**Foldable GPS camera quadcopter**

**Who and why**
- Hobby flyers and travellers want aerial video from an aircraft that fits in a day bag.
- We sell under our own brand and have it made under contract. Handset and phone app exist already.
- About 50,000 a year. It is a mid-priced product: cost matters in every piece, but not more than a safe return.

**Flying**
- Hovers for 15 minutes on one charge.
- Full thrust of 12 N in total, to climb and to hold against wind.
- Holds its position by satellite and returns home by itself.
- Ready to fly, it weighs no more than 450 g.

**Carrying**
- Folded, with propellers on, it fits in 200 × 200 × 95 mm.
- Folds and unfolds by hand, without tools. What unfolds must stay put in flight.

**Camera**
- Full-HD video, with a field of view of at least 100°.
- Aims by hand anywhere from level to at least 40° down, and stays there.
- Live picture on a phone; recording on a microSD card that the user can reach.
- The lens never touches level ground, however it is aimed.

**Battery and power**
- The user swaps the battery with one hand, without tools, and charges it outside the aircraft.
- The battery must pass the UN 38.3 transport tests.
- It switches on and off at the aircraft, but not by a chance touch.

**Surroundings**
- Outdoors in dry weather, 0 to 40 °C.
- Takes off from and lands on level, firm ground.

**Open**
- Layout, materials, processes and suppliers are the designer's choice.

## Design

Positions are in mm: z up from the ground, nose toward -y.

**What the brief asks of the rotors and arms**

I design for 400 g, which is 3.9 N, or 0.98 N per rotor in a hover. Full thrust is 3 N per rotor. On a 60 mm arm that bends the pivot with 3 × 0.06 = 0.18 N m.

**1. Propeller size follows from 15 minutes**

A 165 mm disc has 0.0214 m². Four of them need 17 W of ideal power to hold 3.9 N. I allow 48 W from the battery for losses and electronics. Ideal power rises as the diameter falls, so 127 mm propellers would need about 62 W and empty the same battery in 13 minutes.

Two 1.8 Ah lithium polymer cells give 7.4 × 1.8 = 13.3 Wh, and the hover takes 48 × 0.25 = 12 Wh. One cell in series would double the current, to about 50 A at full throttle, beyond 30 A contacts.

**2. Motors drive directly**

A bought 1806 motor of 1,700 rpm/V gives 0.0056 N m/A, so 6 A less 0.3 A idle gives 0.032 N m. At 10,000 rpm that is 33 W at the shaft. Ideal power for 3 N is 23 W, so the propeller must be nearly 70% efficient. That is ambitious.

Two rotors turn each way. Clockwise ones have left-hand M5 studs and nuts, so drag tightens every nut. Three dogs on one hand and four on the other keep a propeller off the wrong motor.

**3. Rear pivots stand 22 mm further out than the front ones**

Open, the aircraft spans about 367 × 357 mm over the blades, so fixed arms are out. The pivots lie at x ±51, y -60 and x ±73, y 43. Front arms swing 127° back beside the body; rear arms swing 150° forward outside them.

- *All pivots at x ±51:* the folded motors would lie 17 mm apart, in pods 27.4 across.
- *One arm folded above the other:* the upper pod must clear the lower nut, which adds about 50 mm to a height of 85.5. The limit is 95.

With the blades turned fore and aft, the folded size is about 182 × 178 × 86 mm.

**4. A sprung detent holds each arm, and the stop is separate**

A friction hinge wouldn't press the arm against its stop; a hand-worked lock means four more latches. Instead, a keyed acetal ring is pushed up against two 45° teeth under the arm.

- Spring: 1 mm wire, 12.2 mean diameter, two coils, about 2.4 N/mm. Squeezed from 12 to 5.8 mm, it gives 15 N.
- Holding torque: 15 N × 6.2 mm = 0.09 N m before friction, against the motor's 0.032 N m.
- Each notch lies 0.2 mm past its stop, so its flank presses the arm home.
- The knuckle's rim runs 0.1 mm above the lug and bears on it under thrust, which limits wobble.
- On a rear ring a front arm might fold in flight. So a rib stands in the front lug's keyway, and only the front ring's split key passes it. That key spans 56°, too wide for a rear lug. Dropped into the stop peg's slot instead, either ring lets the arm fold only about halfway, which shows at once.

**5. The pivot pin is also the cable duct**

The speed controller sits in the arm, so four wires cross the pivot: supply, return, throttle and light. A controller in the body would need five: three phases and two for the light. The 8 mm aluminium pin has a PTFE liner with a 4.7 mm bore; the wires lie 4.5 mm wide in it. Folding only twists them.

**6. Arms are boxes made of two halves**

All four arms use the same two mouldings. Just outside the knuckle the bending moment is about 0.14 N m. Even if the upper half carried it alone, as a channel 16 wide and 5.5 high with 1.4 walls (modulus about 20 mm³), the stress would be about 7 MPa. ABS yields near 40. Fatigue, and the pin's boss in the lower half, which carries the full 0.18 N m, are still to be worked out.

**7. The battery slides in from the tail**

A belly door would compete with the camera electronics, and a roof hatch with the satellite antenna. Pushed in from the tail, the pack meets blade contacts at its nose and latches under the collar. The thumb presses the latch while a finger hooks a tab below, in a scoop 22 mm wide. The tray's mouth flares to guide it in.

The pack carries fuses, cell protection and a thermistor. Its button needs 4 N, held for two seconds to switch off, and lies 0.5 mm inside a guard ring.

The button lies between the rear propellers, whose discs are 37 mm apart, so it is no emergency stop. The handset stops the motors first. The flight controller also stops them itself after touchdown, in a tip-over or when the handset falls silent on the ground.

**8. The compass stays away from the current**

The GPS patch faces up under the plastic canopy. The compass has its own board in the nose, with its sensor about 19 mm from the nearest battery leads. Plus and minus run side by side, so their fields largely cancel.

**9. The camera tilts between chin and belly**

Two like half shells clasp the bought 1080p, 110° module. O-rings on the trunnions give friction; pegs stop it at level and 45° down. At 45° the lens head is about 2.5 mm off the ground, which sets the height of the legs and feet. A powered gimbal would steady the picture, but adds motors, mass and cost.

The 2 W video board sits on a thermal pad and an aluminium spreader, with vents in the chin. The card slot is in the chin's left side.

**10. The feet stand under the pivot lugs**

They are 102 mm apart across the front and 146 mm across the rear. The centre of mass lies about 43 mm up, so the aircraft tips only past 40°. Feet under the chin, 33 mm apart, would let a slope or gust tip it at about 21°.

The hollow legs are moulded with the lower shell. Each is 17 mm long and flares from 9 to 16 mm, to carry a sideways blow into the lug's wall. Legs under the pods would stand wider, but be 36 mm long and easily snapped.

**Making 50,000 a year**

- Shells, arms, tray, caps and battery case: injection-moulded ABS. It is tough, cheap, easily cemented and lets radio through. Walls are mostly 1.2 to 1.4 mm, and most faces are drafted for the pull.
- Propellers: moulded PA6-GF30, for stiff blades. Detent rings: moulded acetal, for sliding; their springs: coiled stainless wire. Light lenses: moulded PC.
- Pins and propeller nuts: turned aluminium. Heat spreader: stamped. Foam pads: die-cut.
- Boards: FR4, reflowed. Motors, cells, camera, video board, plugs, antennas and screws: bought.

**Putting it together**

1. Screw the motors into the arm tops. Press pins and liners into the arm bottoms and glue in the lenses.
2. Glue the strip into the upper shell; screw in the GPS and compass boards.
3. Drop spring and ring into each lug, fit the arm bottom and clip its pin.
4. Feed the harness up through the pin and solder it. Lay in the boards, close the arm with four screws and snap on the cap.
5. Fit tray, flight board, lower shell, chin with camera, and feet.
6. Slide in the battery. Calibrate, then fit propellers and nuts.

Three screws open the chin. Replacing an arm means taking off chin and lower shell and unsoldering four wires.

**Check against the brief**

- Folded size: met, 182 × 178 × 86 mm against 200 × 200 × 95.
- Mass: 400 g estimated against 450; to be weighed.
- 15 minutes: to be tested. It uses 90% of the charge, so wind or an old battery will shorten it. At 450 g the hover would take about 57 W and last 14 minutes, so a mass above about 430 g calls for larger cells.
- 12 N thrust: to be tested. With propellers of 60%, a likelier figure, 33 W each lifts only about 11 N in all; the motors must then be stronger.
- Position hold and return home: to be tested, with the compass at full current.
- Folding by hand: no tools, and about 1.5 N at the motor before friction (0.09 N m over 60 mm); not shown until the gap between folded arms is settled. Arms staying put: 0.09 against 0.032 N m by calculation; to be tested under vibration.
- Full HD and 100°: met, 1080p and 110°. Aim: met, level to 45° against 40°; its friction is to be tested.
- Live picture and card: provided; range to be tested.
- Lens clear of the ground: met, about 2.5 mm when standing with the lens at 45°. It lies 5 mm ahead of the front feet, so it stays clear in a landing up to about 27° nose-down (2.5 over 5 mm). Feet under the chin, 48 mm behind it, would let it touch at 3°.
- One-handed battery swap, outside charging: provided; the grip is to be tried.
- UN 38.3; outdoors, 0 to 40 °C: to be tested. The ABS needs a grade that stands sunlight, and the video board's heat with the rotors at rest has to be calculated.
- Switching without chance touches: guard and 4 N provided, and a two-second hold for switching off; the ring stands only 0.5 mm proud, so it is to be tested in a packed bag.
- Level landing: to be tested, with hard landings on one leg.
- Motors stopping by themselves on the ground, and never aloft: to be tested. Either failure could hurt someone, so I hold the release until this is passed.
- 50,000 a year: the processes suit it. Cost: not costed; quotes must come before tooling.

**Trade-offs, some still open**

- Folded arms pass with about 0.5 mm between them, and the user must first turn the blades out of each other's way. The gap is too small: 0.1 mm of error at a stop moves the arm's end by 0.7 mm. The rear pivots must move out; the width has 22 mm to spare.
- With the lens level, the front propellers enter the top of the picture. The buyer must say whether that will do; otherwise the camera must move forward.
- The motors are open to dust and rain.

design.py (build123d, millimetres) builds the pieces and their assembly, and ends with product, the parts list, where each made piece names the folder of its shop programs. Part 1 of 3:

FILE: design.py
"""Folding GPS camera quadcopter: nose toward -y, its left side toward +x, feet on z = 0."""
import functools
import math

from build123d import *


WALL, THIN_WALL, RIB, DRAFT, SHUT_OFF, PLAY = 1.4, 1.2, 1.1, 1, 3, 0.2
CUT = Mode.SUBTRACT

# Thread-forming screws, 1.7 x 6, and their bosses
SCREW_D, SCREW_L, SCREW_HEAD = 1.7, 6, 3.2
PILOT_D, PILOT_DEPTH, CLEAR_D, BOSS_D, WELL_D, WELL_FLOOR = 1.35, 5.6, 2, 4, 3.7, 1.3

# Body heights
CHIN_Z, BELLY_Z, LUG_Z, SEAM_Z, LUG_TOP, LEDGE_Z, CROWN_Z = 11, 19, 21, 27, 35, 36, 60.6
# Plans: half width, nose y, tail y, nose corner radius, tail corner radius
SEAM_PLAN = (35.5, -72.5, 58, 16, 8)
LEDGE_PLAN = (34.5, -66, 57.5, 14, 7)
BELLY_PLAN = (32.5, -65, 55, 16, 6)
CHIN_NOSE_PLANS = ((20, -64.5, -20, 7, 7), (10, -62, -24, 3, 3))
CHIN_BAY_PLANS = ((22, -36, 43, 14, 9), (18, -30, 39, 10, 5))
# Canopy: foot, then lean, reach and fullness of its side and of its nose
CANOPY_HALF, CANOPY_NOSE, CANOPY_CORNER = 32, -62.5, 14
CANOPY_SIDE, CANOPY_FRONT = (4, 23, 2.4), (31, 20, 3.5)
COLLAR_RAMP, COLLAR_SINK, COLLAR_HALF, COLLAR_TOP, COLLAR_R, COLLAR_LEAN = (46, 53), 6, 33.5, 62.2, 14, 3
TAIL_Y, TAIL_KNEE, TAIL_R = 70, 51, 20
STRIP_W, STRIP_FOOT, STRIP_START, STRIP_END, STRIP_SINK, STRIP_LAP, STRIP_T = 5, 43, -56.3, 42, 0.7, 1.5, 1
SHELL_SCREWS = [(20, -60), (39.5, -60.5), (31.5, -44.5), (31.5, 10), (31.5, 40.5), (58.5, 38.7)]
SHELL_TABS = (-18, 25)
CHIN_SCREWS = [(14.4, -61), (-14.4, -61), (0, 36)]
CHIN_VENTS = (-44, -40.5, -37, -33.5, 15, 18.5, 22, 25.5)
SIDE_VENTS, SIDE_VENT_W, SIDE_VENT_Z = (8, 12, 16, 20), 2.4, 14.5
FOOT_D, FOOT_H, LEG_D, LEG_FLARE = 8, 4, 9.2, 12  # on hollow legs under the pivots, which keep the lens 2 clear of the ground at full tilt
SCOOP_W, SCOOP_Y = 22, (44, 49)  # room for a fingertip ahead of the battery's pull tab

# Pivots
FRONT_PIVOT, REAR_PIVOT, PIVOT_D = (51, -60), (73, 43), 21
FRONT_NECK = [(27, -57.5), (46, -67.5), (52, -51), (27, -45.5)]
REAR_NECK = [(30, 40), (53.5, 40), (57, 34.5), (73, 34.5), (73, 52), (30, 52)]
NECK_BEVEL = 1
NECK_TOP, NECK_WALL = LUG_TOP - 0.3, 2.4
GUSSETS = [(21, -60), (16.5, -44.5), (27.8, 40.5), (26, 51)]  # inner end and y of the ribs that tie the necks into the canopy
BRACES = [((40, 46), 45), ((49.5, 46), -45), ((59, 46), 45)]  # middle and slant of the ribs in the rear necks
FRONT_OPEN, REAR_OPEN = -37, 62
FRONT_FOLD, REAR_FOLD = 127, 150
PIN_D, PIN_BORE, PIN_HEAD, PIN_HEAD_T, PIN_TIP, PIN_LEAD, PIN_MOUTH = 8, 5.3, 10.4, 0.7, 24.8, 0.3, 0.7
LINER_T, WIRE_DIP = 0.3, 0.15  # the pin's liner, and how far the wires dip toward the leg's hollow where they turn up into it
KNURL_D, KNURL_DEPTH, PIN_PRESS, PIN_BOSS = 8.5, 0.15, 0.08, 11.6  # the straight knurl's crests stand 0.3 over the hole
CLIP_GROOVE, CLIP_D, CLIP_T = 7, 14, 0.9  # DIN 6799 size 7
SLEEVE_D, SLEEVE_WAIST, RING_R, TRACK_R, RING_T = 10.7, 31, (5.5, 6.9), (7.1, 9.05), 2.4
TOOTH_H, TOOTH_TOP, NOTCH_BIAS, PEG_ARC, PEG_FOOT_ARC, PEG_Z = 0.7, 1, 0.2, 60, 110, 31
KEY_ARC, KEY_PLAY, KEY_RIB = {FRONT_FOLD: 56, REAR_FOLD: 44}, 0.75, 8  # degrees; a front ring is too wide for a rear lug, and a rib in the front lug keeps a rear ring out
SPRING_D, SPRING_WIRE, SPRING_COILS, SPRING_FREE = 13.2, 1, 2, 12
CAP_D, CAP_RING, CAP_T = 15, 12.4, 1.2
CAP_LEG_ARC, CAP_LEG_T, CAP_BARB, CAP_CATCH_Z = 28, 0.95, 0.5, 41.9

# Arm, about its pivot, with x toward the motor
ARM_L, ARM_HALF, KNUCKLE_Z, ARM_Z, ARM_SEAM, SHOULDER_Z, ARM_TOP = 60, 8, 35.1, 35.8, 41.5, 47, 48
BACK_HALF, SHOULDER_X = 5.3, (12.5, 14.5, 37.5, 41)
POD_D, POD_BORE, POD_TOP, POD_TAB = 27.4, 24.6, 56, (76.5, 4.6, 36.4, 45)  # tab: reach, width, from z, to z
FAIRING_X, FAIRING_HALF, FAIRING_CREST, FAIRING_FLARE = 30, 4.5, 54, 19
LENS_X, LENS_A, LENS_B, LENS_H = 29.5, 14, 4.5, 4
LENS_LAP, LENS_T = 1, 1
RECESS_Z, KNUCKLE_FLOOR, PIN_SEAT, MOTOR_Z, DRIVER_D = 36.8, 38.9, 42.8, 45.5, 3.5
ARM_SCREWS = [(12, 4.6, 40.5), (ARM_L, 10.6, 39)]  # x, y on both sides, height of the joint
ESC_X, ESC_SIZE, ESC_Z, ESC_RIBS = 30.2, (29.6, 12.4, 1), 40.4, (17.5, 39.5)
ESC_INPUT_X, ESC_FAN, ESC_PHASE_PAD, ESC_LIGHT_PAD = 20, 1.8, (42, 2), (43, 4.4)
HARNESS = ((0.8, "white", -1.86), (1.4, "red", -0.72), (1.4, "black", 0.72), (0.8, "yellow", 1.86))  # diameter, colour, place
LIGHT_X, LIGHT_SIZE, LIGHT_PAD = 33.5, (32, 9.6, 0.8), (47.4, 1.5)  # its lands lie beyond the speed controller's end

# Motor, propeller and nut, from the motor's seat
BELL_D, BELL_RIM, BELL_TOP_D, BELL_H, BELL_SPOKE_ARC, BELL_SEAM = 23, 16.8, 17, 20, 32, 15.6
BELL_Z, STATOR_D, STATOR_Z, STATOR_SLOTS, MOTOR_POLES = 5.5, 18, (7.5, 13.5), 12, 14
BASE_D, BASE_T, MOTOR_HOLES = 20, 3, (16, 12)  # M2, 16 and 12 apart
MOTOR_SHAFT, BEARING_D, BEARING_W, BEARING_Z = 2, 5, 2.5, (1.5, 11.5)
STUD_D, STUD_PITCH, STUD_L, DOG_H = 5, 0.8, 13, 1.5  # M5
HUB_D, HUB_H, HUB_BORE = 15, 7.5, STUD_D + 0.1
HUB_POCKET_R, HUB_RIB_ARC, HUB_POCKETS = (3.9, 6.1), 24, {"CW": 3, "CCW": 4}  # a propeller seats only on the dogs of its own hand
# Blade sections: radius, chord, pitch angle, thickness, sweep; 165 x 90 propeller
BLADE = [(6.3, 7, 28, 2.6, 0), (14, 11, 27, 2.1, 0), (24, 15.5, 23.5, 1.7, -0.3), (36, 18, 19.5, 1.5, -0.5), (50, 17.5, 16, 1.35, -0.5),
         (63, 15, 13, 1.2, -0.8), (73, 11.5, 11, 1.1, -1.3), (79, 8, 10.3, 1, -1.9), (82.5, 3.5, 10, 0.9, -2.6)]
BLADE_Z, BLADE_EDGE, BLADE_CAMBER, BLADE_POSE = 4, 0.6, 0.035, [137, 33, 33, 33]
NUT_D, NUT_H, NUT_FOOT, NUT_TIP, NUT_HOLE, NUT_HOLE_Z, NUT_FLANGE = 9.6, 12.5, 1.5, (2.1, 11.3), 2, 10, (12.6, 1)
NUT_THREAD, NUT_DRILL, NUT_DRILLED = 6.7, 4.2, 8

# Camera, about its tilt axis, looking toward -y
TILT_Y, TILT_POSE, NOTCH_HALF = -57, 20, 8
TILT_RANGE = 45
DRUM_D, DRUM_HALF, NECK_D, COLLAR_D, BARREL_L, COLLAR_L, HEAD_D, HEAD_L = 16, 7.2, 13, 14.6, 14.3, 3, 12.6, 3
TRUNNION_D, STOP_PEG_D, STOP_PEG_R, CHEEK_Y = 4, 2.6, 6.4, -47.5
HOLDER, HOLDER_Y, LENS_THREAD, DOWEL_Z = 8.5, (-3, 2.5), 7, 6  # M7 lens
SEAT_X, SEAT_SIZE, SEAT_GAP = 2.7, (1, 5), 0.05  # the ribs to which the module's holder is glued

# Battery and its tray
PACK_Y, PACK_Z, PACK_FRONT, PACK_DRAFT, PACK_R = (-25, 57), 44, (37.4, 21.2), 0.55, 2.5
CELL_SIZE, CELL_Y, CELL_PAD, FOAM_R, TAB_X, TAB_W = (30, 70, 9), -15.8, (26, 17, 3), 1, 6.5, 5
CUSHION, CUSHION_Y = (20, 24, 1.5), 38  # where the case squeezes the foam to 1
PACK_LEAD_X, PACK_PAD_X, PACK_PAD_Z = 16.3, 15, (37.4, 40.6)
SOCKET_SIZE, SOCKET_Z, BLADE_X, SENSE_POLE_X, SOCKET_SCREWS = (14, 7.2, 6.4), 38.5, 2, 5.2, (4.5, 44.2)
LATCH_W, LATCH_Y, LATCH_Z, LATCH_T, LATCH_TIP_T, LATCH_SWING = 13, (44, 47.5, 79), 56.6, 2.4, 1.4, 4.5
CATCH_Y, CATCH_Z, BARB_H, OVERTRAVEL = 67, 59.3, 1.5, 0.6  # the pack goes in beyond the catch, so that the bent latch has room to spring up
BARB_Y = CATCH_Y - OVERTRAVEL
CAP_FOOT = SEAM_Z + 0.6
PULL_W, PULL_Y, PULL_Z, PULL_LIP, PULL_RIBS = 18, (58.4, 60.4), 16, 1.2, (-7, 0, 7)
PACK_BOARD, PACK_BOARD_Y, PACK_PEGS, PEG_D = (34, 17, 1), 58.4, (13.5, 48.8), 1.8
HOLDER_T, LEDGE = 1.8, 1.2
BUTTON_D, BUTTON_Z, BUTTON_FLANGE, GAUGE_Z, GAUGE_PITCH = 5, 48.3, 1.2, 42.5, 3.6
GUARD_D, GUARD_Y, BUTTON_SINK = 9.4, 70.5, 0.5
SWITCH_H, SWITCH_CASE, SWITCH_TRAVEL, BUTTON_PLAY = 2.5, 1.6, 0.2, 0.3
TRAY_Y, TRAY_Z, TRAY_TOP, TRAY_T, TRAY_SCREWS, RAIL_X = (-34, 65), 30.9, 46.3, 1.3, [(24.5, -14), (24.5, 38)], 12
FUNNEL_Y, FUNNEL_SIDE, FUNNEL_RAMP = 50, 30, 25  # where the bay's mouth begins to flare, and by how many degrees
EAR_W, EAR_GUSSET = 9, 8
CONTACT_SCREWS, CONTACT_EAR_Z = [(10.5, -30)], 37.5

# Boards, plugs and antennas
FLIGHT_BOARD, FLIGHT_Z, FLIGHT_SCREWS = (52, 56, 1.2), 28.4, [(17, -10.5), (17, 10.5)]
GROMMET_D, GROMMET_WAIST, GROMMET_BORE, GROMMET_LIP, GROMMET_SQUEEZE = 6.6, 5, 3.4, 1.2, 0.4
ARM_PLUG_X, VIDEO_PLUG_X, COAX_AT = 18, -17.5, (5, 24.5)
FLIGHT_R, ESC_R, LIGHT_R, GPS_R, PACK_BOARD_R = 2, 1, 3.5, 2, 1
GPS_BOARD, GPS_Y, GPS_Z, GPS_SCREWS, PATCH = (30, 23, 1), -38, 47.5, [(12.2, -46.5), (12.2, -29.5)], (18, 18, 4)
# The compass has a board of its own in the nose, far from the battery's leads
COMPASS_BOARD, COMPASS_Y, COMPASS_Z, COMPASS_SCREWS, COMPASS_CHIP_Y = (20, 13, 1), -59, 33, [(7.2, -55.5)], -63
COMPASS_LANDS_Y, COMPASS_PITCH, COMPASS_PLUG_AT = -54.4, 1.6, (5.2, -46.2)
VIDEO_BOARD, VIDEO_X, VIDEO_Y, HEAT_PAD = (28, 34, 1), 4.6, -7.5, (20, 24, 2.5)
SPREADER, SPREADER_R, SPREADER_Y, VIDEO_PIN_D, VIDEO_PINS = (32, 40, 1), 5, -7, 2.4, [(-10.8, -20), (-10.8, 4)]
VIDEO_HATCH = (-14.8, 11, 16)  # x, width and length of the opening through which a fingertip seats the video plug
CARD_Y, CARD_W, CARD_Z = 6, 12, 17.4  # slot for a microSD card, 11 wide and 1 thick
ANTENNA_D, ANTENNA_L, VIDEO_ANTENNA, LINK_ANTENNA = 3.2, 20, (8, 25), (-27, -14)


def slope(degrees):
    return math.tan(math.radians(degrees))


def polar(r, degrees):
    return r * math.cos(math.radians(degrees)), r * math.sin(math.radians(degrees))


def both(*spots):
    """Each spot and its mirror image across x = 0."""
    return [(side * x, y) for x, y in spots for side in (1, -1)]


def prism(sketch, z0, z1, mode=Mode.ADD, taper=DRAFT):
    """Extrudes a plan from z0 to z1; it narrows on the way by the taper."""
    start, solids = Plane((0, 0, z0), z_dir=(0, 0, z1 - z0)), []
    for face in sketch.faces():
        with BuildPart(mode=Mode.PRIVATE) as feature:
            extrude(Pos(0, 0, z0) * face, amount=abs(z1 - z0), dir=start.z_dir)
            if taper:
                draft([wall for wall in feature.faces() if abs(wall.normal_at().Z) < 0.5], start, taper)
        solids += feature.solids()
    add(solids, mode=mode)


def post(spots, d, z0, z1, mode=Mode.ADD, taper=DRAFT):
    """A round boss or hole at each spot, d across at z0, narrowing toward z1."""
    high = abs(z1 - z0)
    with Locations(*[Location((x, y, (z0 + z1) / 2), (0 if z1 > z0 else 180, 0, 0)) for x, y in spots]):
        if taper:
            Cone(d / 2, d / 2 - high * slope(taper), high, mode=mode)
        else:
            Cylinder(d / 2, high, mode=mode)


def block(x, y, z, mode=Mode.ADD):
    """A block between two values on each axis."""
    with Locations(tuple(sum(span) / 2 for span in (x, y, z))):
        Box(*(abs(b - a) for a, b in (x, y, z)), mode=mode)


def rectangles(spots, wide, long, r=0):
    with BuildSketch(mode=Mode.PRIVATE) as sketch:
        with Locations(*spots):
            RectangleRounded(wide, long, r) if r else Rectangle(wide, long)
    return sketch.sketch


def polygon(points, inset=0, plane=Plane.XY):
    with BuildSketch(plane, mode=Mode.PRIVATE) as sketch:
        with BuildLine():
            Polyline(*points, close=True)
        make_face()
        if inset:
            offset(amount=-inset, kind=Kind.INTERSECTION)
    return sketch.sketch


def sectors(radii, spans, centre=(0, 0)):
    """Parts of a ring between two radii; each span runs between two angles."""
    spot = lambda r, a: Vector(centre) + Vector(polar(r, a))
    with BuildSketch(mode=Mode.PRIVATE) as sketch:
        for a, b in map(sorted, spans):
            with BuildLine():
                inner, outer = (ThreePointArc(spot(r, a), spot(r, (a + b) / 2), spot(r, b)) for r in radii)
                Line(inner @ 0, outer @ 0)
                Line(inner @ 1, outer @ 1)
            make_face()
    return sketch.sketch


def turned(points, mode=Mode.ADD):
    """Revolves a profile of (radius, z) about z."""
    revolve(polygon(points, plane=Plane.XZ), Axis.Z, mode=mode)


def pilots(spots, z0, z1):
    """Holes for thread-forming screws, entered at z0."""
    post(spots, PILOT_D + 0.08, z0, z1, CUT, 0.9)


def screw_wells(spots, z_joint, z_outside):
    """Clearance holes with sunk heads, entered from below."""
    post(spots, CLEAR_D, z_joint - WELL_FLOOR, z_joint + 0.1, CUT, 0)
    post(spots, WELL_D, z_joint - WELL_FLOOR, z_outside, CUT, -DRAFT)


# ---------------------------------------------------------------- body

PIVOTS = both(FRONT_PIVOT, REAR_PIVOT)
NECKS = [[(side * x, y) for x, y in neck][::side] for neck in (FRONT_NECK, REAR_NECK) for side in (1, -1)]
CORNERS = ["front left", "front right", "rear left", "rear right"]
OPEN = [FRONT_OPEN, 180 - FRONT_OPEN, REAR_OPEN, 180 - REAR_OPEN]
FOLD = [FRONT_FOLD, FRONT_FOLD, REAR_FOLD, REAR_FOLD]
FOLD_WAY = [1, -1, -1, 1]  # seen from above, + is anticlockwise
SPIN = [-1, 1, 1, -1]


def plan(half, nose, tail, nose_r, tail_r):
    with BuildSketch(mode=Mode.PRIVATE) as sketch:
        with Locations((0, (nose + tail) / 2)):
            Rectangle(2 * half, tail - nose)
        fillet(sketch.vertices().group_by(Axis.Y)[0], nose_r)
        if tail_r:
            fillet(sketch.vertices().group_by(Axis.Y)[-1], tail_r)
    return sketch.sketch


def hull(wide, z_wide, narrow, z_narrow, inset=0):
    """Two plans for a loft; with an inset, those of the room inside, which runs 1 past the wide end."""
    high, way = abs(z_narrow - z_wide), math.copysign(1, z_narrow - z_wide)
    side, nose, tail = (inset * math.hypot(1, (a - b) / high) for a, b in zip(wide[:3], narrow[:3]))
    plans = []
    for h in (-1 if inset else 0, high - inset):
        p = [a + (b - a) * h / high for a, b in zip(wide, narrow)]
        plans.append(Plane.XY.offset(z_wide + way * h) * plan(p[0] - side, p[1] + nose, p[2] - tail, p[3] - inset, p[4] - inset))
    return plans


@functools.cache
def canopy(inset=0):
    """The hump: leaning walls that round off into the crown."""
    high = CROWN_Z - LEDGE_Z - inset
    plans = []
    for share in (-0.12, 0.1, 0.3, 0.48, 0.64, 0.78, 0.88, 0.945, 0.98, 0.996):
        side, front = (share * high * slope(lean) + inset / math.cos(math.radians(lean)) + (reach - inset / 2) * (1 - (1 - max(share, 0) ** n) ** (1 / n))
                       for lean, reach, n in (CANOPY_SIDE, CANOPY_FRONT))
        half = CANOPY_HALF - side
        corner = (CANOPY_CORNER - inset) * math.sqrt(half / CANOPY_HALF)
        plans.append(Plane.XY.offset(LEDGE_Z + share * high) * plan(half, CANOPY_NOSE + front, COLLAR_RAMP[1] + 1, corner, 0))
    with BuildPart(mode=Mode.PRIVATE) as hump:
        loft(plans)
    return hump.part


def arch(y, inset=0, foot=SEAM_Z):
    """The collar's section at y."""
    half = lambda z: COLLAR_HALF - inset - (z - SEAM_Z) * slope(COLLAR_LEAN)
    top = COLLAR_TOP - inset
    with BuildSketch(Plane.XZ.offset(-y), mode=Mode.PRIVATE) as sketch:
        Polygon((-half(foot), foot), (half(foot), foot), (half(top), top), (-half(top), top), align=None)
        fillet(sketch.vertices().group_by(Axis.Y)[-1], COLLAR_R - min(inset, 2 * WALL))
    return sketch.sketch


def collar(inset=0):
    foot, back = SEAM_Z - inset, inset * 0.3
    with BuildPart(mode=Mode.PRIVATE) as part:
        loft([arch(COLLAR_RAMP[0] + back, COLLAR_SINK + inset, foot), arch(COLLAR_RAMP[1] + back, inset, foot)])
        extrude(arch(COLLAR_RAMP[1] + back, inset, foot), amount=25 + inset, dir=(0, 1, 0))
    return part.part


def behind_tail(ahead=0):
    """Side view of all that lies behind the overhanging tail."""
    rake, y, top = (TAIL_Y - SEAM_PLAN[2]) / (TAIL_KNEE - SEAM_Z), TAIL_Y - ahead, 90
    knee = TAIL_KNEE + ahead / 4
    with BuildSketch(Plane.YZ, mode=Mode.PRIVATE) as sketch:
        Polygon((y - (knee - LUG_Z) * rake, LUG_Z), (110, LUG_Z), (110, top), (y + (top - knee) * slope(3), top), (y, knee), align=None)
        fillet(sketch.vertices().filter_by_position(Axis.Y, knee - 1, knee + 1), TAIL_R - ahead)
    return sketch.sketch


def pack_size(y):
    """Width and height of the battery case at y."""
    return [size + 2 * (y - PACK_Y[0]) * slope(PACK_DRAFT) for size in PACK_FRONT]


def pack_section(y, inset=0):
    wide, high = pack_size(y)
    return Plane.XZ.offset(-y) * rectangles([(0, PACK_Z)], wide - 2 * inset, high - 2 * inset, PACK_R - inset)


def pack_room(y0, y1, mode):
    """The room that the battery slides in."""
    loft([pack_section(y0, -PLAY), pack_section(y1, -PLAY)], mode=mode)


def spine(grow, mode, start=CANOPY_NOSE, short=0):
    """The slot along the canopy's spine, grown all round."""
    block((-STRIP_W / 2 - grow, STRIP_W / 2 + grow), (start, STRIP_END + grow - short), (STRIP_FOOT - grow, COLLAR_TOP), mode)


def make_upper_shell():
    with BuildPart(mode=Mode.PRIVATE) as ribs:  # lead the battery in and keep it down
        prism(rectangles(both((RAIL_X, 21)), RIB - 0.1, 82), PACK_Z + 10, COLLAR_TOP, taper=-0.6)
        pack_room(*PACK_Y, CUT)
        start, low = FUNNEL_Y - 4, PACK_Z + 10
        extrude(polygon([(start, low), (TAIL_Y, low), (TAIL_Y, low + (TAIL_Y - start) * slope(FUNNEL_RAMP))], plane=Plane.YZ), amount=CANOPY_HALF, both=True, mode=CUT)
    with BuildPart(mode=Mode.PRIVATE) as pockets:  # the necks are cored out, but the body's wall runs on across their roots
        for neck in NECKS:
            prism(polygon(neck, NECK_WALL), SEAM_Z - 0.5, NECK_TOP - NECK_WALL)
        prism(rectangles([(0, 0)], 2 * SEAM_PLAN[0] - PLAY, 150), SEAM_Z - 1, LUG_TOP, CUT, -0.6)
        post(PIVOTS, PIVOT_D - 0.4, SEAM_Z - 1, LUG_TOP, CUT, -DRAFT)
        for (x, y), slant in BRACES:
            for side in (1, -1):
                prism(Pos(side * x, y) * Rot(0, 0, side * slant) * rectangles([(0, 0)], 14, RIB), SEAM_Z - 1, LUG_TOP, CUT, -0.6)
    with BuildPart(mode=Mode.PRIVATE) as room:
        loft(hull(SEAM_PLAN, SEAM_Z, LEDGE_PLAN, LEDGE_Z, WALL))
        add(canopy(WALL))
        add(collar(WALL))
        add(pockets.part)
        add(ribs.part, mode=CUT)
        for x, y in GUSSETS:
            prism(rectangles(both(((x + SEAM_PLAN[0] - 0.5) / 2, y)), SEAM_PLAN[0] - 0.5 - x, RIB - 0.1), SEAM_Z + 0.3, COLLAR_TOP, CUT, -0.6)
        post(both(*SHELL_SCREWS), BOSS_D - 0.2, SEAM_Z, SEAM_Z + 25, CUT, -0.9)
        post(both(*TRAY_SCREWS), BOSS_D - 0.2, TRAY_TOP, CROWN_Z, CUT, -0.9)
        post(both(*GPS_SCREWS), BOSS_D - 0.2, GPS_Z, CROWN_Z, CUT, -0.9)
        post(both(*COMPASS_SCREWS), BOSS_D - 0.2, COMPASS_Z, CROWN_Z, CUT, -0.9)
        prism(rectangles([(0, CATCH_Y + WALL / 2)], LATCH_W + 4, WALL), CATCH_Z, COLLAR_TOP, CUT, 0)  # the latch's catch
    with BuildPart() as shell:
        loft(hull(SEAM_PLAN, SEAM_Z, LEDGE_PLAN, LEDGE_Z))
        add(canopy())
        add(collar())
        for neck in NECKS:
            prism(polygon(neck), SEAM_Z, NECK_TOP - NECK_BEVEL)
            prism(polygon(neck, (NECK_TOP - NECK_BEVEL - SEAM_Z) * slope(DRAFT)), NECK_TOP - NECK_BEVEL, NECK_TOP, taper=45)
        post(PIVOTS, PIVOT_D, SEAM_Z, LUG_TOP)
        add(room.part, mode=CUT)
        extrude(behind_tail(), amount=50, both=True, mode=CUT)
        spine(0, CUT)
        # each lug is a cup for the detent, with a sleeve, and two blocks that key the ring and stop the arm
        post(PIVOTS, 2 * (TRACK_R[1] + PLAY), SEAM_Z + WALL, LUG_TOP + 1, CUT, -0.6)
        post(PIVOTS, SLEEVE_D + 0.2, SEAM_Z + WALL, LUG_TOP - 0.1, taper=0.7)
        for pivot, angle, way, fold in zip(PIVOTS, OPEN, FOLD_WAY, FOLD):
            key = KEY_ARC[fold] / 2 + KEY_PLAY
            spans = [(fold / 2 + key, 180 - PEG_ARC / 2), (fold - 180 + PEG_ARC / 2, fold / 2 - key)]
            if fold == FRONT_FOLD:
                spans.append(((fold - KEY_RIB) / 2, (fold + KEY_RIB) / 2))
            prism(sectors((TRACK_R[0], PIVOT_D / 2 - 0.6), [[angle + way * a for a in span] for span in spans], pivot), LUG_TOP - 0.1, SEAM_Z + 1, taper=-0.6)
        for end in (SEAM_Z, RECESS_Z):
            post(PIVOTS, PIN_D + PLAY, SLEEVE_WAIST, end, CUT, -0.6)
        for spots, z in ((SHELL_SCREWS, SEAM_Z), (TRAY_SCREWS, TRAY_TOP), (GPS_SCREWS, GPS_Z), (COMPASS_SCREWS, COMPASS_Z)):
            pilots(both(*spots), z, z + PILOT_DEPTH)
    return shell.part


def make_spine_strip():
    """Lies behind the slot in the canopy and shows through it."""
    layers = []
    for grow, start, short, outer, inner in ((STRIP_LAP, CANOPY_NOSE, 0.5, WALL + 0.05, WALL + 0.05 + STRIP_T), (-0.15, STRIP_START, 0.9, STRIP_SINK, WALL + STRIP_T / 2)):
        with BuildPart(mode=Mode.PRIVATE) as layer:
            spine(grow, Mode.ADD, start, short)
            add(canopy(outer), mode=Mode.INTERSECT)
            add(canopy(inner), mode=CUT)
        layers.append(layer.part)
    with BuildPart() as strip:
        add(layers)
    return strip.part


def camera_seats(way, mode=CUT):
    """Half seats for the camera's trunnions and notches for its stop pegs, above (1) or below (-1) the belly."""
    reach, r = NOTCH_HALF + WALL + 0.5, STOP_PEG_D / 2
    near, rise = polar(STOP_PEG_R, TILT_RANGE)
    with Locations(Location((0, TILT_Y, BELLY_Z), (0, 90, 0))):
        Cylinder((TRUNNION_D + PLAY) / 2, 2 * reach, mode=mode)
    notch = rectangles([(0, TILT_Y + (near + STOP_PEG_R) / 2)], 2 * reach, STOP_PEG_R - near + 2 * (r + PLAY))
    prism(notch, BELLY_Z, BELLY_Z + (rise + r if way > 0 else -r), mode, 0.6)


def camera_notch(y_back):
    return rectangles([(0, (y_back - 80) / 2)], 2 * NOTCH_HALF, y_back + 80)


def cheeks(mode):
    """The block that the camera's notch is cut from, which leaves a cheek on each side."""
    prism(rectangles([(0, (CHEEK_Y + 0.4 - 80) / 2)], 2 * (NOTCH_HALF + WALL + 0.3), CHEEK_Y + 0.4 + 80), BELLY_Z, SEAM_Z + 1, mode, SHUT_OFF)


def scoop(grow, mode):
    """The hollow in the belly's tail, grown all round."""
    (foot, knee), roof = SCOOP_Y, SEAM_Z - THIN_WALL - 0.3
    lean = (knee - foot) / (roof - BELLY_Z)
    with BuildPart(mode=Mode.PRIVATE) as hollow:
        prism(rectangles([(0, foot + 20)], SCOOP_W + 2 * grow, 60), BELLY_Z - 1, roof + grow, taper=SHUT_OFF)
        side = [(foot - lean - 1.2 * grow, BELLY_Z - 1), (90, BELLY_Z - 1), (90, roof + 3), (knee + 3 * lean - 1.2 * grow, roof + 3)]
        extrude(polygon(side, plane=Plane.YZ), amount=SCOOP_W, both=True, mode=Mode.INTERSECT)
    add(hollow.part, mode=mode)


def make_lower_shell():
    with BuildPart(mode=Mode.PRIVATE) as room:
        loft(hull(SEAM_PLAN, SEAM_Z, BELLY_PLAN, BELLY_Z, WALL))
        for neck in NECKS:
            prism(polygon(neck, WALL), SEAM_Z + 0.5, LUG_Z + WALL)
        post(PIVOTS, PIVOT_D - 2 * WALL, SEAM_Z + 0.5, LUG_Z + WALL)
        post(PIVOTS, LEG_D - 2 * THIN_WALL, FOOT_H + WALL, LUG_Z + WALL + 0.5, taper=-LEG_FLARE)  # the legs' hollows, open to the lugs
        scoop(THIN_WALL, CUT)
        post(both(*SHELL_SCREWS), WELL_D + 2 * THIN_WALL, SEAM_Z + 1, BELLY_Z, CUT, -DRAFT)
        post(CHIN_SCREWS, BOSS_D + 0.2, BELLY_Z, BELLY_Z + PILOT_DEPTH + 0.8, CUT)
        prism(rectangles(both((17, -60.6)), 2.6, 2.6), BELLY_Z, BELLY_Z + PILOT_DEPTH, CUT)  # a web between the two nose bosses
        cheeks(CUT)
        prism(rectangles(both(*[(SEAM_PLAN[0] - 1, y) for y in SHELL_TABS]), 3.8, 6), BELLY_Z, SEAM_Z + 1, CUT, 0.6)
        cradle = [(LINK_ANTENNA[0] + side * (ANTENNA_D + WALL + 0.1) / 2, LINK_ANTENNA[1] + y) for y in (-3.5, 6) for side in (1, -1)]
        prism(rectangles(cradle, WALL, 3), BELLY_Z + WALL, BELLY_Z + WALL + 2.8, CUT)
    with BuildPart() as shell:
        loft(hull(SEAM_PLAN, SEAM_Z, BELLY_PLAN, BELLY_Z))
        fillet(shell.edges().group_by(Axis.Z)[0], 2)
        for neck in NECKS:
            prism(polygon(neck), SEAM_Z, LUG_Z)
        post(PIVOTS, PIVOT_D, SEAM_Z, LUG_Z)
        post(PIVOTS, LEG_D, FOOT_H, LUG_Z + 0.5, taper=-LEG_FLARE)
        add(room.part, mode=CUT)
        prism(rectangles(both(*[(SEAM_PLAN[0] - WALL - 0.85, y) for y in SHELL_TABS]), 1, 5.6), SEAM_Z, SEAM_Z + 1.5, taper=0)  # locate the upper shell
        prism(camera_notch(CHEEK_Y + 9), BELLY_Z, SEAM_Z + 1, CUT)
        camera_seats(1)
        scoop(0, CUT)
        prism(rectangles([(VIDEO_HATCH[0], 0)], *VIDEO_HATCH[1:], 2), BELLY_Z, BELLY_Z + WALL + 0.1, CUT, 0)
        prism(rectangles([(x, 23) for x in (-7, -3.5, 0, 3.5, 7)], 1.8, 16, 0.8), BELLY_Z, BELLY_Z + WALL + 0.1, CUT, 0)  # air to the flight board, aft of the video board's heat
        screw_wells(both(*SHELL_SCREWS), SEAM_Z, BELLY_Z - 1)
        pilots(CHIN_SCREWS, BELLY_Z, BELLY_Z + PILOT_DEPTH)
    return shell.part


def rim_notches(mode):
    """The card's slot and the side vents: notches in the chin's rim, closed above by the belly."""
    half = CHIN_BAY_PLANS[0][0]
    prism(rectangles([(half, VIDEO_Y + CARD_Y)], 9, CARD_W), CARD_Z, BELLY_Z + 1, mode, -SHUT_OFF)
    prism(rectangles(both(*[(half, y) for y in SIDE_VENTS]), 10, SIDE_VENT_W), SIDE_VENT_Z, BELLY_Z + 1, mode, -SHUT_OFF)


def make_chin():
    floor = CHIN_Z + WALL
    with BuildPart(mode=Mode.PRIVATE) as room:
        for top, bottom in (CHIN_NOSE_PLANS, CHIN_BAY_PLANS):
            loft(hull(top, BELLY_Z, bottom, CHIN_Z, WALL))
        post(CHIN_SCREWS, WELL_D + 2 * THIN_WALL, BELLY_Z + 1, CHIN_Z, CUT, -DRAFT)
        post(VIDEO_PINS, VIDEO_PIN_D, floor, CARD_Z, CUT, 0.6)  # locate the heat spreader, and back the video board against the card's push
        prism(rectangles([(0, (CHEEK_Y - 80) / 2)], 2 * (NOTCH_HALF + WALL), CHEEK_Y + 80), BELLY_Z + 1, CHIN_Z, CUT, -DRAFT)
        prism(camera_notch(CHEEK_Y + 2), BELLY_Z + 1, floor)
        cradle = [(VIDEO_ANTENNA[0] + side * (ANTENNA_D + RIB + 0.1) / 2, VIDEO_ANTENNA[1] + y) for y in (-6, 5) for side in (1, -1)]
        prism(rectangles(both(*cradle), RIB, 3), floor, floor + 2.8, CUT, 0)
    with BuildPart() as chin:
        for top, bottom in (CHIN_NOSE_PLANS, CHIN_BAY_PLANS):
            loft(hull(top, BELLY_Z, bottom, CHIN_Z))
        add(room.part, mode=CUT)
        prism(camera_notch(TILT_Y + 5.8), BELLY_Z + 1, CHIN_Z - 1, CUT)
        camera_seats(-1)
        rim_notches(CUT)
        prism(rectangles([(0, y) for y in CHIN_VENTS], 9, 1.8, 0.8), CHIN_Z, floor + 0.1, CUT, 0)
        screw_wells(CHIN_SCREWS, BELLY_Z, CHIN_Z - 1)
    return chin.part


def tray_plan(grow):
    """Follows the taper of the battery case, and flares at the mouth."""
    front, rear = TRAY_Y[0] - 2, TRAY_Y[1] + 2
    half = lambda y: pack_size(y)[0] / 2 + grow
    side = [(half(front), front), (half(FUNNEL_Y), FUNNEL_Y), (half(FUNNEL_Y) + (rear - FUNNEL_Y) * slope(FUNNEL_SIDE), rear)]
    return polygon(side + [(-x, y) for x, y in reversed(side)])


def tray_side(floor):
    """Side view of the tray above a floor that falls away at the mouth: its open ends lean."""
    (front, rear), high, ramp = TRAY_Y, TRAY_TOP + 2, slope(FUNNEL_RAMP)
    nose, tail = lambda z: front + (TRAY_TOP - z) * slope(4), lambda z: rear - (TRAY_TOP - z) / 2
    lip = floor - (tail(floor) - FUNNEL_Y) * ramp / (1 + ramp / 2)
    return polygon([(nose(floor), floor), (FUNNEL_Y, floor), (tail(lip), lip), (tail(high), high), (nose(high), high)], plane=Plane.YZ)


def tray_body(grow, floor, top):
    with BuildPart(mode=Mode.PRIVATE) as body:
        prism(tray_plan(grow), SEAM_Z, top, taper=-0.7)
        extrude(tray_side(floor), amount=COLLAR_HALF, both=True, mode=Mode.INTERSECT)
    return body.part


def tray_channel():
    return tray_body(PLAY - 0.05, TRAY_Z + TRAY_T, TRAY_TOP + 1)


def make_battery_tray():
    floor, lip, ears = TRAY_Z + TRAY_T, FLIGHT_Z + GROMMET_LIP, TRAY_TOP - WELL_FLOOR
    with BuildPart(mode=Mode.PRIVATE) as rails:
        prism(rectangles(both((RAIL_X, (PACK_Y[0] + FUNNEL_Y) / 2)), RIB, FUNNEL_Y - PACK_Y[0] - 2), floor, floor + 2, taper=0)
        pack_room(*PACK_Y, CUT)
    with BuildPart(mode=Mode.PRIVATE) as gussets:  # two under each ear
        spots, reach = [(x - 1.5, y + side * (EAR_W / 2 - 1)) for x, y in TRAY_SCREWS for side in (1, -1)], TRAY_SCREWS[0][0] + 2
        prism(rectangles(both(*spots), 8, RIB + 0.1), ears, ears - EAR_GUSSET, taper=0.6)
        root = PACK_FRONT[0] / 2 + 1
        extrude(polygon([(-reach, ears), (reach, ears), (root, ears - EAR_GUSSET), (-root, ears - EAR_GUSSET)], plane=Plane.XZ), amount=TAIL_Y, both=True, mode=Mode.INTERSECT)
    with BuildPart() as tray:
        add(tray_body(PLAY + TRAY_T, TRAY_Z, TRAY_TOP))
        prism(rectangles(both(*[(x - 1, y) for x, y in TRAY_SCREWS]), 7, EAR_W, 0.5), ears, TRAY_TOP, taper=0)
        add(gussets.part)
        add(tray_channel(), mode=CUT)
        add(rails.part)
        prism(rectangles(both((13.5, PACK_Y[0] - WALL / 2)), 12, WALL - 0.2), SOCKET_Z + 3.5, floor, taper=-0.6)  # the battery's stop
        post(both(*CONTACT_SCREWS), BOSS_D, floor, CONTACT_EAR_Z)
        pilots(both(*CONTACT_SCREWS), CONTACT_EAR_Z, CONTACT_EAR_Z - PILOT_DEPTH)
        post(both(*FLIGHT_SCREWS), GROMMET_WAIST + 0.4, TRAY_Z, lip)
        post(both(*FLIGHT_SCREWS), GROMMET_BORE, lip, lip - 2 * GROMMET_LIP - FLIGHT_BOARD[2] + GROMMET_SQUEEZE, taper=0.6)
        pilots(both(*FLIGHT_SCREWS), FLIGHT_Z - 2.5, floor)
        post(both(*TRAY_SCREWS), CLEAR_D, ears, TRAY_TOP, CUT, 0)
        prism(rectangles([(0, -4), (0, 30)], 17, 26, 3), TRAY_Z, floor, CUT, 0)
    return tray.part


# ---------------------------------------------------------------- arm

def teardrop(inset=0):
    """Plan of the pod and its fairing."""
    back, half = polar(POD_D / 2 - inset, 90 - FAIRING_FLARE)
    with BuildSketch(mode=Mode.PRIVATE) as sketch:
        with BuildLine():
            rim = ThreePointArc((ARM_L - back, -half), (ARM_L + POD_D / 2 - inset, 0), (ARM_L - back, half))
            Polyline(rim @ 1, (FAIRING_X + inset, FAIRING_HALF - inset), (FAIRING_X + inset, inset - FAIRING_HALF), rim @ 0)
        make_face()
        fillet(sketch.vertices().group_by(Axis.X)[0], 3.5 - inset)
    return sketch.sketch


def above_fairing(inset=0):
    with BuildSketch(Plane.XZ, mode=Mode.PRIVATE) as sketch:
        with BuildLine():
            crown = TangentArc((FAIRING_CREST, POD_TOP + 0.05 - inset), (FAIRING_X - 1, ARM_TOP + 0.6 - inset * 1.2), tangent=(-1, 0))
            Polyline(crown @ 1, (FAIRING_X - 1, POD_TOP + 5), (FAIRING_CREST, POD_TOP + 5), crown @ 0)
        make_face()
    return sketch.sketch


def beam(half):
    return rectangles([(ARM_L / 2 - 4, 0)], ARM_L - 8, 2 * half)


def pod_tab():
    return rectangles([(POD_TAB[0] - 2, 0)], 4, POD_TAB[1], 0.8)


def tab_hollow():
    return rectangles([(POD_TAB[0] - WALL - 2, 0)], 4, POD_TAB[1] - 2 * THIN_WALL)


def pair(x, y):
    return [(x, y), (x, -y)]


def teeth(angles, radii, z, mode, aside=0):
    """Radial detent teeth, or their notches, that point down from z with 45 degree flanks; aside shifts them anticlockwise."""
    tip, foot = TOOTH_TOP / 2, TOOTH_TOP / 2 + TOOTH_H + 0.05
    flanks = polygon([(aside - foot, z + 0.05), (aside + foot, z + 0.05), (aside + tip, z - TOOTH_H), (aside - tip, z - TOOTH_H)], plane=Plane.YZ.offset(radii[0]))
    for angle in angles:
        extrude(Rot(0, 0, angle) * flanks, amount=radii[1] - radii[0], dir=(*polar(1, angle), 0), mode=mode)


MOTOR_SCREWS = [polar(MOTOR_HOLES[k % 2] / 2, 45 + 90 * k) for k in range(4)]
LEAD_NOTCH = (ARM_L - POD_D / 2 + 1.4, 5.2, 5.6, MOTOR_Z + 3.4)  # x, length, width, top


def make_arm_top():
    pod, ceiling = [(ARM_L, 0)], SHOULDER_Z - WALL
    with BuildPart(mode=Mode.PRIVATE) as fairing:
        prism(teardrop(), ARM_SEAM, POD_TOP)
        extrude(above_fairing(), amount=POD_D, both=True, mode=CUT)
    with BuildPart(mode=Mode.PRIVATE) as room:
        prism(polygon([(FAIRING_X + 2, -3.3), (ARM_L - 10, -8.6), (ARM_L - 10, 8.6), (FAIRING_X + 2, 3.3)]), ARM_SEAM - 0.5, POD_TOP)
        extrude(above_fairing(WALL), amount=POD_D, both=True, mode=CUT)
        post([(0, 0)], PIVOT_D - 2 * WALL, ARM_SEAM - 0.5, ARM_TOP - WALL)
        prism(beam(ARM_HALF - WALL), ARM_SEAM - 0.5, ceiling)
        prism(beam(BACK_HALF - WALL), ceiling, ARM_TOP - WALL)
        post(pod, POD_BORE + 2.2, MOTOR_Z - WALL, POD_TOP, CUT, -0.6)
        prism(teardrop(WALL), ARM_SEAM - 0.5, MOTOR_Z - WALL)
        prism(tab_hollow(), ARM_SEAM - 0.5, POD_TAB[3] - WALL)
        # ledges and catches for the cap, ribs over the speed controller
        prism(sectors((CAP_D / 2 - 0.9, PIVOT_D / 2), [(-60, 60), (120, 240)]), ARM_TOP, ARM_TOP - CAP_T - 1, CUT, 0)
        prism(sectors((CAP_D / 2 + 0.1, PIVOT_D / 2), [(a - CAP_LEG_ARC / 2, a + CAP_LEG_ARC / 2) for a in (90, 270)]), ARM_TOP, CAP_CATCH_Z, CUT, 0.6)
        prism(rectangles([spot for x in ESC_RIBS for spot in pair(x, ARM_HALF - 0.5)], RIB, 3.8), ARM_SEAM + 0.05, POD_TOP, CUT, -0.6)
    with BuildPart() as arm:
        prism(beam(ARM_HALF), ARM_SEAM, ARM_TOP)
        for side in (1, -1):
            ramp = list(zip(SHOULDER_X, (ARM_TOP, SHOULDER_Z, SHOULDER_Z, ARM_TOP)))
            extrude(polygon(ramp, plane=Plane.XZ.offset(side * BACK_HALF)), amount=ARM_HALF, dir=(0, -side, 0), mode=CUT)
        post([(0, 0)], PIVOT_D, ARM_SEAM, ARM_TOP)
        add(fairing.part)
        prism(pod_tab(), ARM_SEAM, POD_TAB[3])
        add(room.part, mode=CUT)
        post(pod, POD_BORE, POD_TOP, MOTOR_Z, CUT, 0.7)
        post([(0, 0)], CAP_D + PLAY, ARM_TOP, ARM_TOP - CAP_T, CUT, 0)
        prism(sectors((1, CAP_D / 2 + 0.1), [(60, 120), (240, 300)]), ARM_TOP, ARM_TOP - WALL, CUT, 0)
        post([(0, 0)], CAP_D - 1.8, ARM_TOP, ARM_TOP - WALL, CUT, 0)
        prism(rectangles([(-CAP_D / 2, 0)], 1.2, 2.2), ARM_TOP, ARM_TOP - CAP_T, CUT, 0)  # a nick for the cap's gate mark, and for a blade to lift it
        post([(ARM_L + x, y) for x, y in MOTOR_SCREWS], 2.3, MOTOR_Z, MOTOR_Z - WALL, CUT, 0)
        post(pod, BEARING_D, MOTOR_Z, MOTOR_Z - WALL, CUT, 0)
        prism(rectangles([(LEAD_NOTCH[0], 0)], *LEAD_NOTCH[1:3]), ARM_SEAM + 1, LEAD_NOTCH[3], CUT, 3)
        for x, y, z in ARM_SCREWS:
            post(pair(x, y), BOSS_D - 0.2, z, ceiling + 1.2 if x < FAIRING_X else MOTOR_Z - 0.5, taper=-0.6)
            pilots(pair(x, y), z, z + PILOT_DEPTH)
    return arm.part


def make_arm_bottom():
    floor = ARM_Z + WALL
    with BuildPart(mode=Mode.PRIVATE) as pod:
        prism(teardrop(), ARM_SEAM, ARM_Z)
    with BuildPart(mode=Mode.PRIVATE) as room:
        prism(beam(ARM_HALF - WALL), ARM_SEAM + 0.5, floor)
        prism(teardrop(WALL), ARM_SEAM + 0.5, floor)
        prism(tab_hollow(), ARM_SEAM + 0.5, POD_TAB[2] + WALL)
        post([(0, 0)], PIVOT_D - 0.4, floor - 1, KNUCKLE_FLOOR, CUT, 0)
        post([(0, 0)], PIVOT_D - 2 * WALL, ARM_SEAM + 0.5, KNUCKLE_FLOOR)
        for angle in (180 - PEG_ARC / 2, 180 + PEG_ARC / 2):  # ribs over the stop peg's ends
            prism(Rot(0, 0, angle) * rectangles([(PIN_BOSS * 0.7, 0)], 6, WALL), ARM_SEAM - 0.2, ARM_Z, CUT, -0.6)
        for x, y, z in ARM_SCREWS:
            post(pair(x, y), WELL_D + 2 * THIN_WALL, z + 0.8, ARM_Z, CUT, -DRAFT)
        # the speed controller rests on four ribs and against two stops
        prism(rectangles([spot for x in ESC_RIBS for spot in pair(x, ARM_HALF - 0.5)], RIB, 3.8), ESC_Z, ARM_Z, CUT, -0.6)
        prism(rectangles(pair(ESC_X + ESC_SIZE[0] / 2 + PLAY + RIB / 2, ARM_HALF), RIB, 5), ARM_SEAM, ARM_Z, CUT, -0.6)
    with BuildPart() as arm:
        prism(beam(ARM_HALF), ARM_SEAM, ARM_Z)
        post([(0, 0)], PIVOT_D, ARM_SEAM, KNUCKLE_Z)
        add(pod.part)
        prism(pod_tab(), ARM_SEAM, POD_TAB[2])
        add(room.part, mode=CUT)
        # the pin's boss, and two tall ribs that carry the arm's moment into it
        post([(0, 0)], PIN_BOSS, KNUCKLE_FLOOR, PIN_SEAT)
        prism(rectangles(pair(9.5, 1.85), 9.4, 2.1), PIN_SEAT, floor - 0.2, taper=-0.6)
        # under the knuckle: a recess for the detent ring, two teeth and the stop peg; the rim runs 0.1 over the lug, and bears on it under thrust
        post([(0, 0)], 2 * TRACK_R[1] + 0.3, KNUCKLE_Z, RECESS_Z, CUT, 0)
        teeth((0, 180), (SLEEVE_D / 2 - 0.3, TRACK_R[0] + 0.2), RECESS_Z, Mode.ADD)
        prism(sectors((TRACK_R[0], PIVOT_D / 2 - 0.6), [(180 - PEG_FOOT_ARC / 2, 180 + PEG_FOOT_ARC / 2)]), RECESS_Z, KNUCKLE_Z, taper=0)
        prism(sectors(TRACK_R, [(180 - PEG_ARC / 2, 180 + PEG_ARC / 2)]), KNUCKLE_Z, PEG_Z, taper=0.6)
        post([(0, 0)], SLEEVE_D + 0.1, KNUCKLE_FLOOR, KNUCKLE_Z)
        for end in (KNUCKLE_Z, PIN_SEAT):
            post([(0, 0)], KNURL_D - PIN_PRESS, (KNUCKLE_Z + PIN_SEAT) / 2, end, CUT, -0.55)
        post([(0, 0)], KNURL_D + 0.6, PIN_SEAT, PIN_SEAT - 0.4, CUT, 45)
        post([(ARM_L + x, y) for x, y in MOTOR_SCREWS], DRIVER_D, floor + 0.1, ARM_Z, CUT, 0)  # a driver reaches the motor's screws, and air and rain leave the pod
        with BuildSketch(Plane.XY.offset(ARM_Z)):
            with Locations((LENS_X, 0)):
                Ellipse(LENS_A + 0.1, LENS_B + 0.1)
        extrude(amount=WALL, mode=CUT)
        for x, y, z in ARM_SCREWS:
            post(pair(x, y), BOSS_D + 0.1, z, PIN_SEAT + 0.5, CUT, -DRAFT)
            screw_wells(pair(x, y), z, KNUCKLE_Z - 1)
    return arm.part


def make_light_lens():
    """A hollow dome with a flange; the origin lies on the arm's underside."""
    with BuildPart() as lens:
        with BuildSketch(Plane.XY.offset(WALL)):
            Ellipse(LENS_A + LENS_LAP, LENS_B + LENS_LAP)
        extrude(amount=LENS_T)
        for inset, top, mode in ((0, WALL, Mode.ADD), (THIN_WALL, WALL + LENS_T, CUT)):
            rim = Plane.XY * oval(LENS_A - inset * 1.6, LENS_B - inset)
            extrude(rim, amount=top, mode=mode)
            loft([Plane.XY.offset(-depth * (LENS_H - inset)) * oval((LENS_A - inset * 1.6) * size, (LENS_B - inset) * size ** 0.7)
                  for depth, size in ((0, 1), (0.3, 0.92), (0.6, 0.76), (0.85, 0.5), (1, 0.14))], mode=mode)
    return lens.part


def oval(a, b):
    with BuildSketch(mode=Mode.PRIVATE) as sketch:
        Ellipse(a, b)
    return sketch.sketch


def make_pivot_cap():
    r, underside, crest = CAP_D / 2, ARM_TOP - CAP_T, CAP_CATCH_Z - CAP_BARB
    with BuildPart() as cap:
        post([(0, 0)], CAP_D, underside, ARM_TOP, taper=0)
        chamfer(cap.edges().group_by(Axis.Z)[-1], 0.25)
        post([(0, 0)], CAP_RING, ARM_TOP, ARM_TOP - 0.15, CUT, 45)
        leg = [(r - CAP_LEG_T - 0.1, underside), (r, underside), (r + 0.06, CAP_CATCH_Z), (r + 0.06 + CAP_BARB, crest), (r + 0.06 + CAP_BARB, crest - 0.3),
               (r - 0.2, crest - 1.6), (r - CAP_LEG_T + 0.05, crest - 1.6)]  # the barb's back slopes, so that the cap can be prised off
        for angle in (90, 270):
            with BuildPart(mode=Mode.PRIVATE) as hook:
                turned(leg)
                prism(sectors((r / 2, r + 2), [(angle - CAP_LEG_ARC / 2, angle + CAP_LEG_ARC / 2)]), underside, crest - 2, Mode.INTERSECT, SHUT_OFF)
            add(hook.part)
    return cap.part


PIN_TOP, GROOVE_Z = PIN_SEAT + PIN_HEAD_T, (SEAM_Z - 0.05 - CLIP_T - 0.05, SEAM_Z - 0.05)


def make_pivot_pin():
    r, bore, lead = PIN_D / 2, PIN_BORE / 2, PIN_LEAD
    with BuildPart() as pin:
        turned([(bore + PIN_MOUTH, PIN_TIP), (r - lead, PIN_TIP), (r, PIN_TIP + lead), (r, GROOVE_Z[0]), (CLIP_GROOVE / 2, GROOVE_Z[0]), (CLIP_GROOVE / 2, GROOVE_Z[1]), (r, GROOVE_Z[1]),
                (r, KNUCKLE_Z), (KNURL_D / 2, KNUCKLE_Z + lead), (KNURL_D / 2, PIN_SEAT), (PIN_HEAD / 2, PIN_SEAT), (PIN_HEAD / 2, PIN_TOP), (bore + lead, PIN_TOP), (bore, PIN_TOP - lead),
                (bore, PIN_TIP + PIN_MOUTH)])
    return pin.part

def make_pin_liner():
    """Keeps the wires off the pin's metal, and leads them in round a bell mouth."""
    bore, lip, top = PIN_BORE / 2, PIN_D / 2 - 0.4, PIN_TOP + 0.1
    bell = lip - bore + LINER_T
    with BuildPart() as liner:
        with BuildSketch(Plane.XZ):
            with BuildLine():
                mouth = TangentArc((lip, PIN_TIP - LINER_T), (bore - LINER_T, PIN_TIP - LINER_T + bell), tangent=(-1, 0))
                Polyline(mouth @ 1, (bore - LINER_T, top), (bore, top), (bore, PIN_TIP + PIN_MOUTH), (bore + PIN_MOUTH, PIN_TIP), (lip, PIN_TIP), mouth @ 0)
            make_face()
        revolve(axis=Axis.Z)
    return liner.part


RING_Z = RECESS_Z - NOTCH_BIAS - 0.03 - RING_T
SPRING_FITTED = RING_Z - SEAM_Z - WALL


def detent_ring(fold):
    """Keyed midway between open and folded, with notches for those two places alone. Each lies a little past its stop, so that its flank presses the arm home."""
    top, half, gap = RING_Z + RING_T, KEY_ARC[fold] / 2, KEY_RIB / 2 + 2 * KEY_PLAY
    key = [(-half, -gap), (gap, half)] if fold == FRONT_FOLD else [(-half, half)]  # the front key is split, to pass the rib in its lug
    with BuildPart() as ring:
        post([(0, 0)], 2 * RING_R[1], RING_Z, top, taper=0)
        prism(sectors((RING_R[0], TRACK_R[1]), key), RING_Z, top, taper=0)
        prism(sectors(TRACK_R, key), RING_Z, RING_Z - 2.4, taper=0.6)
        post([(0, 0)], 2 * RING_R[0], RING_Z, top, CUT, 0)
        for side in (1, -1):
            teeth((side * fold / 2, side * fold / 2 + 180), (RING_R[0] - 0.5, TRACK_R[0]), top, CUT, side * NOTCH_BIAS)
    return ring.part


def make_front_detent_ring():
    return detent_ring(FRONT_FOLD)


def make_rear_detent_ring():
    return detent_ring(REAR_FOLD)


def make_detent_spring():
    """The room that the coil takes as fitted."""
    with BuildPart() as spring:
        post([(0, 0)], SPRING_D, 0, SPRING_FITTED, taper=0)
        post([(0, 0)], SPRING_D - 2 * SPRING_WIRE, 0, SPRING_FITTED, CUT, 0)
    return spring.part


# ---------------------------------------------------------------- motor, propeller, nut

def make_motor_stator():
    with BuildPart() as stator:
        post([(0, 0)], BASE_D, 0, BASE_T, taper=0)
        post([(0, 0)], BEARING_D + 2, BASE_T, BEARING_Z[1] + BEARING_W, taper=0)
        with BuildSketch(Plane.XY.offset(STATOR_Z[0])):
            Circle(STATOR_D / 2)
            Circle(STATOR_D / 2 - 0.6, mode=CUT)
            with PolarLocations(STATOR_D / 2, STATOR_SLOTS, 180 / STATOR_SLOTS):
                Rectangle(2, 1, mode=CUT)
            with PolarLocations(STATOR_D / 4 + 1.4, STATOR_SLOTS):
                Rectangle(STATOR_D / 2 - 3.4, 1.1)
            Circle(4.4)
        extrude(amount=STATOR_Z[1] - STATOR_Z[0])
        post([(0, 0)], BEARING_D - 1, 0, BELL_RIM, CUT, 0)
        post([(0, 0)], BEARING_D, 0, BEARING_Z[0] + BEARING_W, CUT, 0)
        post([(0, 0)], BEARING_D, BEARING_Z[1], BELL_RIM, CUT, 0)
        post(MOTOR_SCREWS, 2, 0, BASE_T, CUT, 0)
    return stator.part


def make_motor_winding():
    """Twelve coils, joined by their crossover wires."""
    middle, high = sum(STATOR_Z) / 2, STATOR_Z[1] - STATOR_Z[0]
    with BuildPart(mode=Mode.PRIVATE) as coil:
        loft([Plane.YZ.offset(r) * rectangles([(0, middle)], wide, high + over, wide / 2 - 0.1) for r, wide, over in ((4.7, 2.3, 3.6), (8.1, 3.8, 5))])
        block((4, 9), (-0.55, 0.55), STATOR_Z, CUT)
    with BuildPart() as winding:
        with PolarLocations(0, STATOR_SLOTS):
            add(coil.part)
        turned([(4.5, STATOR_Z[0] - 1.3), (5.2, STATOR_Z[0] - 1.3), (5.2, STATOR_Z[0] - 0.5), (4.5, STATOR_Z[0] - 0.5)])
    return winding.part


def make_motor_bearing():
    """Shielded ball bearing 2 x 5 x 2.5, part of the motor."""
    with BuildPart() as bearing:
        post([(0, 0)], BEARING_D, 0, BEARING_W, taper=0)
        post([(0, 0)], MOTOR_SHAFT + 0.04, 0, BEARING_W, CUT, 0)
    return bearing.part


def hub_pockets(hand, play=0):
    pitch = 360 / HUB_POCKETS[hand]
    rib = HUB_RIB_ARC / 2 + 10 * play
    return sectors((HUB_POCKET_R[0] + play, HUB_POCKET_R[1] - play), [(90 + k * pitch + rib, 90 + (k + 1) * pitch - rib) for k in range(HUB_POCKETS[hand])])


def make_motor_rotor(hand):
    r, shaft, top = BELL_D / 2, MOTOR_SHAFT / 2, BEARING_Z[1] + BEARING_W + 0.05
    with BuildPart() as rotor:
        turned([(0, 0.4), (shaft, 0.4), (shaft, 0.9), (1.8, 0.9), (1.8, BEARING_Z[0] - 0.05), (shaft, BEARING_Z[0] - 0.05), (shaft, top), (1.6, top), (1.6, top + 1), (3, top + 2),
                (3, BELL_H - 1.2), (BELL_TOP_D / 2 - 0.4, BELL_H - 1.2), (r - 0.9, BELL_RIM - 0.6), (r - 0.9, BELL_Z), (r, BELL_Z),
                (r, BELL_SEAM - 0.2), (r - 0.2, BELL_SEAM), (r, BELL_SEAM + 0.2), (r, BELL_RIM), (BELL_TOP_D / 2, BELL_H), (STUD_D / 2, BELL_H), (STUD_D / 2, BELL_H + STUD_L - 0.5), (STUD_D / 2 - 0.5, BELL_H + STUD_L), (0, BELL_H + STUD_L)])
        prism(sectors((HUB_D / 2 - 0.8, r + 1), [(a + BELL_SPOKE_ARC / 2, a + 90 - BELL_SPOKE_ARC / 2) for a in range(15, 360, 90)]), BELL_RIM - 0.2, BELL_H, CUT, 0)
        pitch = 360 / MOTOR_POLES
        prism(sectors((STATOR_D / 2 + PLAY, r - 0.8), [(k * pitch, (k + 0.8) * pitch) for k in range(MOTOR_POLES)]), STATOR_Z[0] - 0.5, STATOR_Z[1] + 0.5, taper=0)  # magnets
        prism(hub_pockets(hand, 0.1), BELL_H, BELL_H + DOG_H, taper=0)  # dogs that drive the propeller
    return rotor.part


def blade_edges(row):
    """Trailing and leading edge of a blade section, as (y, z)."""
    r, chord, pitch, thick, sweep = row
    y, z = polar(chord / 2, pitch)
    return Vector(sweep - y, BLADE_Z - z), Vector(sweep + y, BLADE_Z + z)


def handed_propeller(hand):
    land = Vector(0, BLADE_EDGE / 2)
    with BuildPart(mode=Mode.PRIVATE) as blade:
        for row in BLADE:
            trailing, leading = blade_edges(row)
            crest = trailing + (leading - trailing) * 0.62 + Vector(0, BLADE_CAMBER * row[1])
            with BuildSketch(Plane.YZ.offset(row[0])):
                with BuildLine():
                    back, face = (Spline(trailing + land * side, crest + Vector(0, side * row[3] / 2), leading + land * side) for side in (1, -1))
                    Line(back @ 0, face @ 0)
                    Line(back @ 1, face @ 1)
                make_face()
        loft()
    with BuildPart() as propeller:
        post([(0, 0)], HUB_D, BLADE_Z, 0)
        post([(0, 0)], HUB_D, BLADE_Z, HUB_H)
        fillet(propeller.edges().group_by(Axis.Z)[-1], 0.6)
        with PolarLocations(0, 2):
            add(blade.part)
        if hand == "CW":
            mirror(about=Plane.XZ, mode=Mode.REPLACE)
        prism(hub_pockets(hand), 0, HUB_H - 1.6, CUT)
        post([(0, 0)], HUB_BORE, 0, HUB_H, CUT, 0)
        post([(0, 0)], STUD_D + 0.8, 0, 0.4, CUT, 45)
    return propeller.part


def make_propeller_ccw():
    return handed_propeller("CCW")


def make_propeller_cw():
    return handed_propeller("CW")


def nut_arcs():
    """The bullet's flank and its tip."""
    with BuildLine(mode=Mode.PRIVATE):
        flank = TangentArc((NUT_D / 2, NUT_FOOT), NUT_TIP, tangent=(0, 1))
        tip = TangentArc((0, NUT_H), NUT_TIP, tangent=(1, 0))
    return flank, tip


def make_bullet_nut():
    with BuildPart() as nut:
        with BuildSketch(Plane.XZ):
            with BuildLine():
                add(list(nut_arcs()))
                Polyline((0, NUT_H), (0, NUT_DRILLED + NUT_DRILL / 2 * slope(20)), (NUT_DRILL / 2, NUT_DRILLED), (NUT_DRILL / 2, NUT_THREAD), (STUD_D / 2, NUT_THREAD),
                         (STUD_D / 2, 0), (NUT_FLANGE[0] / 2, 0), (NUT_FLANGE[0] / 2, NUT_FLANGE[1]), (NUT_D / 2, NUT_FLANGE[1]), (NUT_D / 2, NUT_FOOT))
            make_face()
        revolve(axis=Axis.Z)
        with Locations(Location((0, 0, NUT_HOLE_Z), (90, 0, 0))):
            Cylinder(NUT_HOLE / 2, NUT_D, mode=CUT)
    return nut.part


# ---------------------------------------------------------------- camera

def camera_openings(mode):
    with Locations(Location((0, -BARREL_L, 0), (90, 0, 0))):
        Cylinder(LENS_THREAD / 2 + 0.05, 4, mode=mode)
    prism(rectangles([(0, DRUM_D / 2 - 1)], 2.4, 4), 0, 3.6, mode, 3)  # way for the flex
